Our customers are protein laboratories that concentrate small, dilute samples in the centrifuges they already own.
We want a single-use centrifugal filter unit, built into a 15 ml tube, at 500,000 a year.

1. It takes at least 3.5 ml of sample in fixed-angle rotors of 25 to 45 degrees, and at least 5 ml in swinging buckets.
2. Water and salts pass; proteins above 10 kDa stay behind. A 3.5 ml sample at 1 g/l comes down to 0.2 ml within 30 minutes at 4,000 x g.
3. It never spins dry: 30 to 100 microlitres remain in either kind of rotor, however long the run. Users may be told to load it one way round, if a mark shows this with the unit closed.
4. Users fill it with a 1,000 microlitre pipette tip and recover the concentrate with a 200 microlitre gel-loading tip (end under 1 mm across, reach 75 mm).
5. The filtrate is kept. With the tube upright, all of it stands clear of the filter, and gloved fingers can get at it without a tool.
6. It fits rotors and racks for 15 ml conical tubes: holes of 17.2 to 17.5 mm at 24 mm pitch, a 22 mm long cone at the bottom, and 125 mm of height under the lid.
7. It survives 5,000 x g in fixed-angle rotors and 4,000 x g in swinging buckets, the limits of our customers' machines.
8. It works at 0 to 40 °C with water-based buffers. No solvents and no autoclave.
9. The user can read through the closed unit how much sample is left.
10. The closure needs no more than 0.5 N m by hand and does not work loose in the spin.
11. Cost to make, without packing: 0.90 euro or less.
12. The maker is an injection moulder with a clean room. Its presses run one material at a time, and its assembly cell has two people a shift, with no time to sort pieces by eye.

# The design

**What the spin does to 5 ml**

The sample needs a vessel of its own inside the tube, with the filter at its lower end. The tube's hole limits that vessel to a bore of about 12 mm, and the filter's chamber below it is narrower still, so 5 ml stands some 62 mm deep.

- Pressure at the floor, swinging: 1,000 kg/m³ × 4,000 × 9.81 × 0.062 m = 2.4 MPa. This is an upper bound, since the field is weaker nearer the axis.
- Fixed angle, 45 degrees: 4 ml lies about 41 mm deep along the field, so 5,000 x g gives 2.0 MPa. The bucket governs.
- Pull of the full vessel: (4.8 g + 4 g) × 5,000 × 9.81 = 430 N. I take 4 ml, the top line of its scale.

**Where to put the membrane**

Taking 3.5 ml to 0.2 ml in half an hour means passing 3.3 ml. The area sets the flow asked of each square centimetre.

| Layout | Area, cm² | Mean flow, ml/cm² per hour | Verdict |
|---|---|---|---|
| Disc across a 12 mm bore | 1.1 | 6.0 | The field packs protein onto it |
| One upright window | 1.7 | 3.9 | Keeps clear, but half the area |
| Two upright windows, face to face | 3.4 | 1.9 | Chosen |

Each window is 22.9 mm long, 7.1 mm wide near its foot and 8.2 mm at its head. Both lean 2 degrees, skin inward, so dense protein slides down them. A 45 degree funnel leads from the reservoir into the chamber between them.

**Hang the vessel or stand it**

Legs down to the cone would stand in the filtrate and come out wet. I hang the insert from the tube's rim by a flange 17 mm across and 4 mm deep. It stands 4 mm proud, so gloved fingers can lift it. The foot hangs 51.7 mm above the tube's tip, with 5.4 ml of room below it.

**Getting a membrane into a narrow chamber**

The chamber is 4 to 6 mm wide and starts some 40 mm below the mouth, where no sealing tool reaches. Splitting the body lengthwise would put a long seam under sample pressure. So the windows open outward: each membrane is heat-sealed from outside, and a support plate is welded over it. The seal joins the skin itself to the frame, so the coupon's cut edge, the weld and the drains all lie on the filtrate's side.

The plate carries about 1.9 MPa × 169 mm² = 320 N.

- **Grooves:** eleven, 0.3 mm wide at 0.7 mm pitch. The 0.2 mm membrane bending over one sees 2.4 × 0.3² / (2 × 0.2²) = 2.7 MPa.
- **Drains:** four 1 mm holes in a gutter behind the membrane's sealed tail. No pressure acts there, so the membrane is not pushed into the holes.
- **Weld at mid-height:** 1.9 × 7.6 / (2 × 1.2) = 6 MPa direct.
- **Thickness:** 3 mm. At 2 mm the plate would bow (3/2)³ = 3.4 times as far and pry harder at the weld's inner edge.

**Stopping before dry**

The windows end 3.2 mm above the floor. The closed pocket below them holds about 2.7 × 9.3 × 3.2 = 80 microlitres in a swinging bucket. In a fixed-angle rotor the liquid tilts. Blind lower corners on the windows help it keep an estimated 40 to 55 microlitres, provided the membranes lie to the sides. The insert's scale marks the side to face outward, and it shows through the tube below the cap. Keying the insert to the tube would not help, since the round tube can turn in its hole.

**Letting air move, and closing the top**

Filtrate displaces air up the 0.19 mm gap round the insert and out by two notches in the tube's rim. Air returns above the sample by a groove 0.15 mm deep across the flange, opposite the scale.

A loose gasket adds a piece to buy and fit, and the presses cannot mould on a soft one. At 0.90 euro I use a ring bead inside the cap, squeezed 0.04 mm onto the flange. The cap's thread, 18.8 mm by 2.5 mm pitch, closes in 2.5 turns. Its lead angle, atan(2.5 / (π × 18)) = 2.5 degrees, is low enough for friction to hold it.

**Pieces, materials and moulds**

At this volume every piece but the bought membrane earns a mould. One plate design serves both sides.

| Piece | Count | Material | Process | What it asks of the shape |
|---|---|---|---|---|
| Tube | 1 | clear medical PP | injection moulded, gated at the tip | 0.5 degree draft in the bore, splits at the neck and the scale |
| Cap | 1 | white HDPE | injection moulded on an unscrewing core | drafted skirt and flutes |
| Insert body | 1 | clear medical polystyrene | injection moulded, slides for the windows | draft inside and out, slides that shut on the core |
| Support plate | 2 | clear medical polystyrene | injection moulded, two-part tool | shallow grooves, flat back, deep gate for the thick section |
| Membrane | 2 | PES, 10 kDa, 0.2 mm | bought, die-cut | tapered outline, rounded corners |

Polystyrene is clear, and like plastics weld well ultrasonically. The grade must be a toughened clear one, MBS, because the weld's edges act as notches; the model so far names only medical polystyrene. HDPE is softer than the flange, so the bead yields first.

**Assembly**

1. Put the body on a mandrel. Lay in each membrane, skin inward, and heat-seal its margin.
2. Set each plate with its boss in the recess and weld it. The taper lets it in one way up only, so nobody sorts plates.
3. Test the insert with air.
4. Drop it into the tube and screw on the cap.

**Check against the brief**

1. Sample: met. The insert holds 5.7 ml below its vent when upright, and 4.0 ml at 25 degrees.
2. Retention and 30 minutes: to be tested.
3. Remainder: 80 microlitres swinging, met. The fixed-angle figure is an estimate, to be tested. Turned wrongly, the unit may keep as little as 5 microlitres, so the instructions must tell users to load it scale outward.
4. Pipettes: met. The mouth is 12.5 mm across, the floor 68 mm down and the slot there 2.7 mm wide.
5. Filtrate: met, with 5.4 ml of room and a flange to lift by.
6. Fit: met. The tube is 16.9 mm across with a 22 mm cone, the cap 22.3 mm and the closed length 122.7 mm.
7. Spin: to be tested by bursting welded inserts. Direct stresses are low: 430 N / 46 mm² = 9 MPa in the wall under the flange, (430 + 80) / 34 = 15 MPa on the tube's rim, where the cap's 1.7 g adds some 80 N, and 2.3 × 9.3 / (2 × 1.25) = 9 MPa in the chamber's end walls. With bending I estimate 20 MPa at the weld's inner edge, against 25 to 35 MPa for a weld. That margin is thin, so the stress there has to be worked out with the notch and at 40 °C before the moulds are cut; if the margin falls short, the weld land must widen, mostly at the windows' expense.
8. Temperature and buffers: suited by material, to be tested.
9. Reading: met from 0.04 to 4 ml, missed above about 4.3 ml, where the cap hides the level. A scale that began at 0.1 ml would leave the whole remainder below it, so the lowest line stands 1.7 mm above the pocket's floor, at about 2.7 × 9.1 × 1.7 = 42 microlitres. The neck's thread takes the height where 4.3 to 5 ml stands, so before the insert's mould is cut I need the buyer's answer: is a scale that ends at 4 ml enough? If not, a closure that leaves 5 ml in sight has to be worked out; the model doesn't have one.
10. Closure: estimated at 0.4 N m, to be tested. So is its hold in the spin, since a squeezed HDPE bead relaxes.
11. Cost: not costed. One plate design, no gasket and a moulded-in seal serve it, but membrane, mouldings and assembly have to be added up against 0.90 euro before moulds are ordered.
12. Maker: met for the mouldings, each of one material. The membrane's outline is symmetrical, though, so its feeder must keep the skin side known. Whether two people a shift can assemble 500,000 a year isn't shown; sealing, welding and testing have to be timed.

The vents also mean that the unit leaks if turned over. It is not a shipping vessel.

design.py (build123d, millimetres) builds the pieces and their assembly, and ends with product, the parts list, where each made piece names the folder of its shop programs. Its other words: bodies: what moves as one, the first standing still; joins: how the copies of a body hold; joints: a tree, each at 0 in the pose drawn; after: joints that move first; holds_by: the pair that keeps a setting, or hand, or load; lifts_off: kept on by its weight, or free to be pulled out; stops: copies that meet at the end of a range; order: each copy with the way it comes from, and how far; show: about six seconds of the product at work; stands: false if it is held, hung or bolted down; set: formed after fitting; comes_out: pulls right out; tube: a soft hose that may be pinched shut; yearly: how many are made in a year; spec: the ratings, loads, sizes and flows of such a product.

FILE: design.py
"""Centrifugal ultrafiltration unit, 4 ml, 10 kDa: a twin-membrane insert hung in a capped 15 ml tube."""
from math import cos, radians, sin, sqrt, tan

from build123d import *


DRAFT = 0.5  # of the tube's bore, and of the insert inside and out

# Tube; its wall and cone fit the 17.2 to 17.5 hole of rotors and racks for 15 ml conical tubes
TUBE_LENGTH, TUBE_D, TUBE_WALL, BORE_D = 116.7, 16.9, 1.2, 15
CONE_LENGTH, CONE_D, TIP_D, TIP_RADIUS = 22, 15.9, 5.7, 2.2
CONE_WALL, CONE_RISE = 1.5, 2.2  # the cone bears the spin, so it is thicker and ends higher inside
THREAD_D, PITCH, TURNS = 18.8, 2.5, 2.5  # the maker's own round thread, 0.85 deep; the cap's crests, 17.3 across, clear rim and flange
NECK_Z, THREAD_TOP, RIM_D = 109.8, 116.4, 17.1  # the rim is as wide as the thread's root
LEAD_IN, BLEND = 0.5, 0.3  # at mouths and at shoulders
# Filtrate and sample each breathe into the cap's thread: by two notches in the tube's rim, and one groove across the flange
VENT_WIDTH, RIM_VENT, FLANGE_VENT = 1, 0.25, 0.15

# Cap
CAP_HEIGHT, CAP_D, CAP_DRAFT, CAP_EDGE, SKIRT_EDGE = 13, 22.3, 1.5, 1, 0.4
FLUTES, FLUTE_RADIUS, FLUTE_DEPTH, FLUTE_Z = 50, 0.4, 0.25, 0.8
MOUTH_D, CAP_TOP, CEILING_RADIUS = 19.8, 1.6, 0.6
BEAD_D, BEAD_WIDTH, BEAD_HEIGHT, SQUEEZE = 15.6, 0.8, 0.4, 0.04  # seals on the insert's flange, all but its vent

# Insert body; heights are from its foot
INSERT_LENGTH, FOOT_D, FOOT_HEIGHT, RESERVOIR_D = 69, 13.5, 1, 11.9
FLANGE_D, FLANGE_HEIGHT = 17, 4  # a deep ring, stiff against rolling in the spin, and the fingers' hold
ROOT_WIDTH, ROOT_HEIGHT = 0.5, 0.9  # elliptical fillet under the flange
SHOULDER_Z, SHOULDER_RISE, FLAT_Y, ARCH_Z, ARCH_RISE = 29.1, 1.4, 5.9, 31, 1.5
FUNNEL_Z, FUNNEL_DEPTH, FUNNEL_RADIUS = 32.4, 4, 1  # 45 degree floor of the reservoir
CHAMBER_X, CHAMBER_Y = 2.1, 4.65  # at the foot, to the chamber's flat sides and its arched ends
SILL_Z, HEAD_Z, SEAT_X, LEAN = 4.2, 27.1, 2.15, 2  # two windows of 1.7 cm2, in a narrow V
WINDOW_WIDTH, WINDOW_FLARE = 7, 1.5  # narrowest at the sill, where the pressure is highest; so a plate fits one way up only
SILL_WIDTH, CORNER_RISE = 3, 2.5  # blind corners add to the dead stop in a fixed-angle rotor
FRAME, SILL_LAND, POCKET_RADIUS = 0.7, 0.1, 0.5  # sill and corners slope at 45 degrees into the pocket

# Membrane; its skin is heat-sealed to the window's frame, which presses its margin thinner
MEMBRANE_THICK, MEMBRANE_CORNER, PINCH = 0.2, 0.5, 0.04
MARGIN, TAIL, PLAY = 0.7, 1.6, 0.15  # sealed margin at sides and head, and under the sill; play in the recess

# Support plate; a boss of the membrane's outline backs it, and the play round the boss traps the weld's flash
PLATE_WIDTH, PLATE_THICK, PLATE_CORNER, BOSS = 11.7, 3, 1, 0.4
WELD_END, DIRECTOR = 0.95, 0.3  # weld land at each end; height of the ridge that melts over the land
GROOVES, GROOVE_PITCH, GROOVE_WIDTH, GROOVE_DEPTH = 11, 0.7, 0.3, 0.25
DRAINS, DRAIN_PITCH, DRAIN_D = 4, 2, 1

# Scales, as ml: height at which the inside holds that much
TICK_RADIUS, TICK_DEPTH = 0.2, 0.15
TUBE_TICKS = {2: 28.5, 2.5: 32, 3: 35.5, 3.5: 38.9, 4: 42.3, 4.5: 45.7, 5: 49}
RESERVOIR_TICKS = {2: 37.7, 3: 46.5, 4: 55}
CHAMBER_TICKS = {0.04: 2.7, 0.1: 4.8, 0.2: 7.6, 0.3: 10.1, 0.5: 14.8, 1: 25.4}
TUBE_ARC, RESERVOIR_ARC, TICK_GAP = 52, 33, 10  # degrees to each side
CHAMBER_TICK, DASH, DASH_PITCH = 4.3, 2.4, 5

TUBE_TURN, INSERT_TURN = 10, -13

STANDING = (Align.CENTER, Align.CENTER, Align.MIN)
FLANGE_Z = INSERT_LENGTH - FLANGE_HEIGHT
FOOT_Z = TUBE_LENGTH - FLANGE_Z
CEILING = CAP_HEIGHT - CAP_TOP
CAP_Z = TUBE_LENGTH + FLANGE_HEIGHT - SQUEEZE + BEAD_HEIGHT - CEILING
CAP_THREAD_Z = THREAD_TOP - TURNS * PITCH - CAP_Z
WINDOW_LENGTH = HEAD_Z - SILL_Z
RECESS = MEMBRANE_THICK - PINCH + BOSS
DRAIN_Y = DRAIN_D / 2 - TAIL
PLATE_FOOT, PLATE_HEAD = -TAIL - PLAY - WELD_END, WINDOW_LENGTH + MARGIN + PLAY + WELD_END
# The frame's face on the +x side, from the middle of the sill; and the face of the boss behind it
SEAT = Plane((SEAT_X, 0, SILL_Z), x_dir=(0, 1, 0), z_dir=(cos(radians(LEAN)), 0, -sin(radians(LEAN))))
BACKING = SEAT.offset(MEMBRANE_THICK - PINCH)


def drafted(size, z):
    return size + z * tan(radians(DRAFT))


def tube_radius(z):
    return (CONE_D + (TUBE_D - CONE_D) * (z - CONE_LENGTH) / (NECK_Z - CONE_LENGTH)) / 2


def insert_radius(z):
    return drafted(FOOT_D / 2, z)


def window_half(z):
    return WINDOW_WIDTH / 2 + (z - SILL_Z) * tan(radians(WINDOW_FLARE))


def mirrored(side):
    """The corners of a symmetric outline, from those of its right side."""
    return [*side, *[(-u, v) for u, v in reversed(side)]]


def tick(radius, z, start, end):
    """A round-bottomed line engraved round a wall, between two angles from the front."""
    with BuildPart() as line:
        with BuildSketch(Plane.XZ.rotated((0, 0, start - 90))), Locations((radius + TICK_RADIUS - TICK_DEPTH, z)):
            Circle(TICK_RADIUS)
        revolve(axis=Axis.Z, revolution_arc=end - start)
    return line.part


def tube_room():
    """The inside of the tube, where the filtrate collects, and the vents in its rim."""
    knee = CONE_LENGTH + CONE_RISE
    with BuildPart() as room:
        with BuildSketch(Plane.XZ) as outline:
            Polygon((0, CONE_WALL), (TIP_D / 2 - TUBE_WALL, CONE_WALL), (drafted(BORE_D / 2, knee - TUBE_LENGTH + LEAD_IN), knee),
                    (BORE_D / 2, TUBE_LENGTH - LEAD_IN), (BORE_D / 2 + BLEND, TUBE_LENGTH), (0, TUBE_LENGTH), align=None)
            fillet(outline.vertices().group_by(Axis.Y)[0].sort_by(Axis.X)[-1], TIP_RADIUS - TUBE_WALL / 2)
        revolve(axis=Axis.Z)
        with Locations((0, 0, TUBE_LENGTH - RIM_VENT / 2)):
            Box(VENT_WIDTH, THREAD_D, RIM_VENT)
    return room.part


def make_tube():
    with BuildPart() as tube:
        with BuildSketch(Plane.XZ) as outline:
            Polygon((0, 0), (TIP_D / 2, 0), (CONE_D / 2, CONE_LENGTH), (TUBE_D / 2, NECK_Z), (THREAD_D / 2, NECK_Z + BLEND),
                    (THREAD_D / 2, THREAD_TOP), (RIM_D / 2, TUBE_LENGTH), (0, TUBE_LENGTH), align=None)
            fillet(outline.vertices().group_by(Axis.Y)[0].sort_by(Axis.X)[-1], TIP_RADIUS)
        revolve(axis=Axis.Z)
        add(tube_room(), mode=Mode.SUBTRACT)
        # Half millilitres are unbroken lines, whole ones are two dashes
        for ml, z in TUBE_TICKS.items():
            for arc in [(-TUBE_ARC, TUBE_ARC)] if ml % 1 else [(-TUBE_ARC, -TICK_GAP), (TICK_GAP, TUBE_ARC)]:
                add(tick(tube_radius(z), z, *arc), mode=Mode.SUBTRACT)
    return tube.part


def cap_room():
    """The inside of the cap: a lead-in, the thread, and the ceiling with its sealing bead."""
    with BuildPart() as room:
        with BuildSketch(Plane.XZ) as outline:
            Polygon((0, 0), (MOUTH_D / 2, 0), (THREAD_D / 2, CAP_THREAD_Z), (THREAD_D / 2, CEILING), (0, CEILING), align=None)
            fillet(outline.vertices().group_by(Axis.Y)[-1].sort_by(Axis.X)[-1], CEILING_RADIUS)
            with Locations((BEAD_D / 2, CEILING)):
                Trapezoid(BEAD_WIDTH, BEAD_HEIGHT, 60, rotation=180, align=(Align.CENTER, Align.MIN), mode=Mode.SUBTRACT)
        revolve(axis=Axis.Z)
    return room.part


def make_cap():
    with BuildPart() as cap:
        with BuildSketch():
            Circle(CAP_D / 2)
        extrude(amount=CAP_HEIGHT, taper=CAP_DRAFT)
        fillet(cap.edges().filter_by(GeomType.CIRCLE).sort_by(Axis.Z)[-1], CAP_EDGE)
        fillet(cap.edges().filter_by(GeomType.CIRCLE).sort_by(Axis.Z)[0], SKIRT_EDGE)
        # Grip flutes start above a plain band, follow the skirt's draft and run out in the top edge
        with Locations((0, 0, FLUTE_Z)), PolarLocations(CAP_D / 2 + FLUTE_RADIUS - FLUTE_DEPTH, FLUTES, start_angle=180 / FLUTES):
            Cylinder(FLUTE_RADIUS, CAP_HEIGHT, rotation=(0, -CAP_DRAFT, 0), align=STANDING, mode=Mode.SUBTRACT)
        add(cap_room(), mode=Mode.SUBTRACT)
    return cap.part


def sill():
    """The pocket's wall on the +x side. Its top slopes inward from the window's lower edge and leads a pipette tip to the floor."""
    rise = CORNER_RISE * (FLAT_Y - SILL_WIDTH / 2) / (window_half(SILL_Z + CORNER_RISE) - SILL_WIDTH / 2)
    with BuildPart() as wall:
        with BuildSketch(SEAT.offset(FRAME)), Locations((0, FRAME + SILL_LAND)):
            Polygon(*mirrored([(FLAT_Y, -SILL_Z), (FLAT_Y, rise), (SILL_WIDTH / 2, 0)]), align=None)
        extrude(amount=2 * FRAME * sqrt(2), dir=-SEAT.z_dir - SEAT.y_dir)
    return wall.part


def insert_room():
    """Reservoir, funnel and narrow chamber, down to the dead-stop pocket."""
    throat, bore = FUNNEL_Z - FUNNEL_DEPTH, RESERVOIR_D / 2
    mouth = drafted(bore, INSERT_LENGTH - LEAD_IN - FUNNEL_Z)
    with BuildPart() as room:
        for z in (FOOT_HEIGHT, FUNNEL_Z):
            x, y, end = drafted(CHAMBER_X, z), window_half(z), drafted(CHAMBER_Y, z)
            with BuildSketch(Plane.XY.offset(z)):
                with BuildLine():
                    for way in (1, -1):
                        Line((way * x, -way * y), (way * x, way * y))
                        ThreePointArc((way * x, way * y), (0, way * end), (-way * x, way * y))
                make_face()
        loft(ruled=True)
        with PolarLocations(0, 2):
            add(sill(), mode=Mode.SUBTRACT)
        fillet(room.faces().sort_by(Axis.Z)[0].edges(), POCKET_RADIUS)
        with BuildSketch(Plane.XZ) as outline:
            Polygon((0, throat), (bore - FUNNEL_DEPTH, throat), (bore, FUNNEL_Z), (mouth, INSERT_LENGTH - LEAD_IN),
                    (mouth + BLEND, INSERT_LENGTH), (0, INSERT_LENGTH), align=None)
            fillet(outline.vertices().sort_by_distance((bore, FUNNEL_Z))[0], FUNNEL_RADIUS)
        revolve(axis=Axis.Z)
    return room.part


def coupon(grow=0):
    """The membrane's outline round its window, from the middle of the sill."""
    with BuildSketch() as outline:
        Polygon(*mirrored([(window_half(SILL_Z + v) + MARGIN + grow, v) for v in (-TAIL - grow, WINDOW_LENGTH + MARGIN + grow)]), align=None)
        fillet(outline.vertices(), MEMBRANE_CORNER + grow)
    return outline.sketch


def bay():
    """The room on the +x side, between foot and shoulder: open flank down to the weld land, membrane's recess and window."""
    rim = insert_radius(SHOULDER_Z + SHOULDER_RISE)
    low, high = [(SEAT_X + RECESS + (z - SILL_Z) * tan(radians(LEAN)), z) for z in (FOOT_HEIGHT + BLEND, SHOULDER_Z)]
    with BuildPart() as room:
        with BuildSketch(Plane.XZ) as flank:
            Polygon(low, (rim, FOOT_HEIGHT), (FLANGE_D, FOOT_HEIGHT), (FLANGE_D, SHOULDER_Z + SHOULDER_RISE),
                    (rim, SHOULDER_Z + SHOULDER_RISE), high, align=None)
            fillet(flank.vertices().sort_by_distance(high)[0], BLEND)
        extrude(amount=FLANGE_D / 2, both=True)
        with BuildSketch(SEAT):
            add(coupon(PLAY))
        extrude(amount=2 * RECESS)
        with BuildSketch(Plane.YZ):
            Polygon(*mirrored([(SILL_WIDTH / 2, SILL_Z), *[(window_half(z), z) for z in (SILL_Z + CORNER_RISE, HEAD_Z)]]), align=None)
        extrude(amount=FLANGE_D)
    return room.part


def make_insert_body():
    wall, under = insert_radius(FLANGE_Z - ROOT_HEIGHT), FLANGE_Z - ROOT_HEIGHT
    with BuildPart() as body:
        with BuildSketch(Plane.XZ):
            with BuildLine():
                Polyline((wall + ROOT_WIDTH, FLANGE_Z), (FLANGE_D / 2, FLANGE_Z), (drafted(FLANGE_D / 2, -FLANGE_HEIGHT), INSERT_LENGTH),
                         (0, INSERT_LENGTH), (0, 0), (FOOT_D / 2, 0), (wall, under))
                EllipticalCenterArc((wall + ROOT_WIDTH, under), ROOT_WIDTH, ROOT_HEIGHT, start_angle=90, arc_size=90)
            make_face()
        revolve(axis=Axis.Z)
        # Flats in front and behind show the level and let the filtrate past the foot; each ends in an arch
        with BuildSketch(Plane.YZ):
            Polygon((FLAT_Y, 0), (wall, 0), (wall, ARCH_Z + ARCH_RISE), (drafted(FLAT_Y, ARCH_Z), ARCH_Z), align=None)
            mirror(about=Plane.YZ)
        extrude(amount=wall, both=True, mode=Mode.SUBTRACT)
        with PolarLocations(0, 2):
            add(bay(), mode=Mode.SUBTRACT)
        add(insert_room(), mode=Mode.SUBTRACT)
        # The vent lies opposite the scale, on the dry side in a fixed-angle rotor
        with Locations((0, FLANGE_D / 2, INSERT_LENGTH)):
            Box(VENT_WIDTH, FLANGE_D, 2 * FLANGE_VENT, mode=Mode.SUBTRACT)
        for ml, z in RESERVOIR_TICKS.items():
            for arc in [(TICK_GAP, RESERVOIR_ARC)] + [(-RESERVOIR_ARC, -TICK_GAP)] * (ml == 2):
                add(tick(insert_radius(z), z, *arc), mode=Mode.SUBTRACT)
        for ml, z in CHAMBER_TICKS.items():
            with Locations((0, TICK_DEPTH - TICK_RADIUS - drafted(FLAT_Y, z), z)), GridLocations(DASH_PITCH, 0, 1 if ml < 1 else 2, 1):
                Cylinder(TICK_RADIUS, CHAMBER_TICK if ml < 1 else DASH, rotation=(0, 90, 0), mode=Mode.SUBTRACT)
    return body.part


def make_support_plate():
    """As welded. Its boss lies on z = 0; the back is flat for the horn, and its flanks follow the insert's round."""
    with BuildPart() as plate:
        with BuildSketch(Plane.XY.offset(BOSS)), Locations((0, (PLATE_FOOT + PLATE_HEAD) / 2)):
            RectangleRounded(PLATE_WIDTH, PLATE_HEAD - PLATE_FOOT, PLATE_CORNER)
        extrude(amount=PLATE_THICK - BOSS, taper=DRAFT)
        with Locations(BACKING.location.inverse()):
            Cone(FOOT_D / 2, insert_radius(FUNNEL_Z), FUNNEL_Z, align=STANDING, mode=Mode.INTERSECT)
        extrude(coupon(), amount=BOSS)
        # Fine grooves bear the membrane and lead the filtrate down to a gutter behind its sealed tail
        with BuildSketch():
            with Locations((0, (WINDOW_LENGTH + DRAIN_Y) / 2)), GridLocations(GROOVE_PITCH, 0, GROOVES, 1):
                Rectangle(GROOVE_WIDTH, WINDOW_LENGTH - DRAIN_Y)
        extrude(amount=GROOVE_DEPTH, mode=Mode.SUBTRACT)
        with Locations((0, -TAIL, 0)):
            Box(PLATE_WIDTH, 2 * DRAIN_D, BOSS, align=STANDING, mode=Mode.SUBTRACT)
        with Locations((0, DRAIN_Y)), GridLocations(DRAIN_PITCH, 0, DRAINS, 1):
            Hole(DRAIN_D / 2)
    return plate.part


def make_membrane():
    """A bought, die-cut coupon of PES on a nonwoven backing; its backing lies on z = 0, its skin below."""
    with BuildPart() as membrane:
        extrude(coupon(), amount=-MEMBRANE_THICK)
    return membrane.part


INSERT_PLACE = Pos(Z=FOOT_Z) * Rot(Z=INSERT_TURN)
PANELS = [INSERT_PLACE * Rot(Z=side) * BACKING.location for side in (0, 180)]

if __name__ == "__main__":
    plate, membrane = make_support_plate(), make_membrane()
    assembly = Compound(children=[
        Rot(Z=TUBE_TURN) * make_tube(),  # Tube-1
        INSERT_PLACE * make_insert_body(),  # Insert body-1
        *[place * plate for place in PANELS],  # Support plate
        *[place * membrane for place in PANELS],  # Membrane
        Pos(Z=CAP_Z) * make_cap(),  # Cap-1
    ])

UP = [0, 0, 1]
OPEN = 360 * TURNS
OUTWARD = [Plane(place).z_dir for place in PANELS]
NECK_THREAD = {"male": True, "d": THREAD_D, "pitch": PITCH, "from": [0, 0, NECK_Z + BLEND], "to": [0, 0, THREAD_TOP]}
CAP_THREAD = {"male": False, "d": THREAD_D, "pitch": PITCH, "from": [0, 0, CAP_THREAD_Z], "to": [0, 0, CEILING - CEILING_RADIUS]}
TUBE_GRIP = [TUBE_D / 2, 0, NECK_Z - 15]
CAP_GRIP = {"grip": "Cap-1", "at": [CAP_D / 2, 0, CAP_Z + CAP_HEIGHT / 2], "hold": "Tube-1", "by": [["Cap-1", "Insert body-1"], ["Cap-1", "Tube-1"]]}
INSERT_GRIP = {"grip": "Insert body-1", "at": [FLANGE_D / 2, 0, TUBE_LENGTH + FLANGE_HEIGHT / 2], "hold": "Tube-1", "by": [["Insert body-1", "Tube-1"]]}
TORQUES = "usual torques for 15 ml caps; the angle of the rise is worked"
UNCAP = {"act": "screw cap open", "joint": "cap", "from": 0, "to": OPEN, **CAP_GRIP, "curve": [[0, 200], [8, 20], [OPEN, 10]], "source": TORQUES}

product = {
    "name": "Centrifugal filter unit, 4 ml, 10 kDa, in a 15 ml tube",
    "yearly": 500000,
    "pieces": {
        "Tube": {"folder": "tube", "material": "PP medical", "finish": "clear", "threads": [NECK_THREAD]},
        "Cap": {"folder": "cap", "material": "HDPE", "finish": "white plastic", "threads": [CAP_THREAD]},
        "Insert body": {"folder": "insert_body", "material": "PS medical", "finish": "clear"},
        # The weld melts the plate's energy director down after fitting
        "Support plate": {"folder": "support_plate", "material": "PS medical", "finish": "clear", "set": True},
        "Membrane": {"bought": "PES ultrafiltration membrane 10 kDa, die-cut 9.6 x 25.2 x 0.2", "material": "PES", "finish": "white plastic", "grams": 0.03},
    },
    "bodies": {
        "tube": ["Tube-1"],
        "insert": ["Insert body-1", "Support plate-1", "Support plate-2", "Membrane-1", "Membrane-2"],
        "cap": ["Cap-1"],
    },
    "joins": [
        # A heat seal, not a weld of like plastics: the frame's melt bonds to the skin all round the window
        *[[f"Membrane-{n}", "Insert body-1", "weld"] for n in (1, 2)],
        # Ultrasonic, on the filtrate's side of that seal; the boss locates the plate in the membrane's recess
        *[[f"Support plate-{n}", "Insert body-1", "weld"] for n in (1, 2)],
    ],
    "joints": [
        {"name": "cap", "type": "screw", "on": "tube", "moves": "cap", "at": [0, 0, THREAD_TOP], "axis": UP, "pitch": PITCH,
         "range": [0, OPEN], "comes_out": True, "holds_by": ["Cap-1", "Insert body-1"]},
        {"name": "insert", "type": "turn-slide", "on": "tube", "moves": "insert", "at": [0, 0, TUBE_LENGTH], "axis": UP,
         "range": [0, FLANGE_Z], "comes_out": True, "lifts_off": True, "after": {"cap": OPEN}},
    ],
    "stops": [
        {"joint": "cap", "at": 0, "between": ["Cap-1", "Insert body-1"]},
        {"joint": "insert.slide", "at": 0, "between": ["Insert body-1", "Tube-1"]},
    ],
    "order": [
        {"put": ["Tube-1"]},
        {"group": "insert", "steps": [
            {"put": ["Insert body-1"]},
            *[{"put": [f"Membrane-{n}"], "from": way, "travel": 6} for n, way in enumerate(OUTWARD, 1)],
            *[{"put": [f"Support plate-{n}"], "from": way, "travel": 12} for n, way in enumerate(OUTWARD, 1)]]},
        {"put": ["@insert"], "from": UP, "travel": INSERT_LENGTH},
        {"put": ["Cap-1"], "from": UP, "travel": CAP_HEIGHT},
    ],
    "show": [{"move": {"cap": OPEN}, "seconds": 3}, {"move": {"cap": 0}, "seconds": 3}],
    "stands": False,
    "spec": {
        "size": [CAP_D, CAP_D, CAP_Z + CAP_HEIGHT], "grams": 12,
        "mates": [["Tube-1", "tube 15"]],
        "wetted": ["Insert body-1", "Membrane-1", "Membrane-2", "Support plate-1", "Support plate-2", "Tube-1", "Cap-1"],
        "meets": ["water"], "range_c": [0, 40], "rcf": 5000,
        "loads": [{"on": "Insert body-1", "newtons": 430, "way": [0, 0, -1], "at": [0, 0, FOOT_Z + FUNNEL_Z]},
                  {"in": "Insert body-1", "bar": 24},
                  *[{"on": f"Support plate-{n}", "newtons": 320, "way": way, "at": (place * Pos(Y=WINDOW_LENGTH / 2)).position}
                    for n, (way, place) in enumerate(zip(OUTWARD, PANELS), 1)]],
        # Only the membranes' pores join the two passages: sample from the mouth to the pocket, filtrate from each gutter to the cone
        "flows": [{"of": "water", "in": [0, 0, TUBE_LENGTH - 5], "out": [0, 0, FOOT_Z + SILL_Z]},
                  *[{"of": "water", "in": (place * Pos(0, DRAIN_Y, BOSS / 2)).position, "out": [0, 0, CONE_LENGTH]} for place in PANELS]],
        "acts": [
            UNCAP,
            {"act": "fill with a pipette", "mate": "tip 1000", "grip": "Tube-1", "at": TUBE_GRIP, "hold": "Tube-1",
             "by": ["free mouth"], "curve": [[0, 0], [25, 0]], "source": "estimated"},
            {"act": "screw cap close", "joint": "cap", "from": OPEN, "to": 0, **CAP_GRIP,
             "curve": [[OPEN, 10], [8, 20], [0, 400]], "source": TORQUES},
            # In a fixed-angle rotor the insert's scale faces outward, so that the membranes lie at the sides
            {"act": "tube into hole", "mate": "tube 15 hole", "grip": "Cap-1", "at": CAP_GRIP["at"], "hold": "rotor",
             "by": ["weight"], "curve": [[0, -0.16], [100, -0.16]], "source": "worked"},
            {"act": "tube from hole", "mate": "tube 15 hole", "grip": "Cap-1", "at": CAP_GRIP["at"], "hold": "rotor",
             "by": ["weight"], "curve": [[0, 0.16], [100, 0.16]], "source": "worked"},
            UNCAP,
            {"act": "draw the concentrate from the pocket", "mate": "tip 200", "grip": "Tube-1", "at": TUBE_GRIP, "hold": "Tube-1",
             "by": ["floor of the pocket"], "curve": [[0, 0], [67, 0], [68, 0.5]], "source": "travel worked, touch estimated"},
            {"act": "lift insert out", "joint": "insert.slide", "from": 0, "to": FLANGE_Z, **INSERT_GRIP,
             "curve": [[0, 0.05], [FLANGE_Z, 0.05]], "source": "worked"},
            {"act": "lower insert in", "joint": "insert.slide", "from": FLANGE_Z, "to": 0, **INSERT_GRIP,
             "curve": [[FLANGE_Z, -0.05], [0, -0.05]], "source": "worked"},
        ],
    },
}
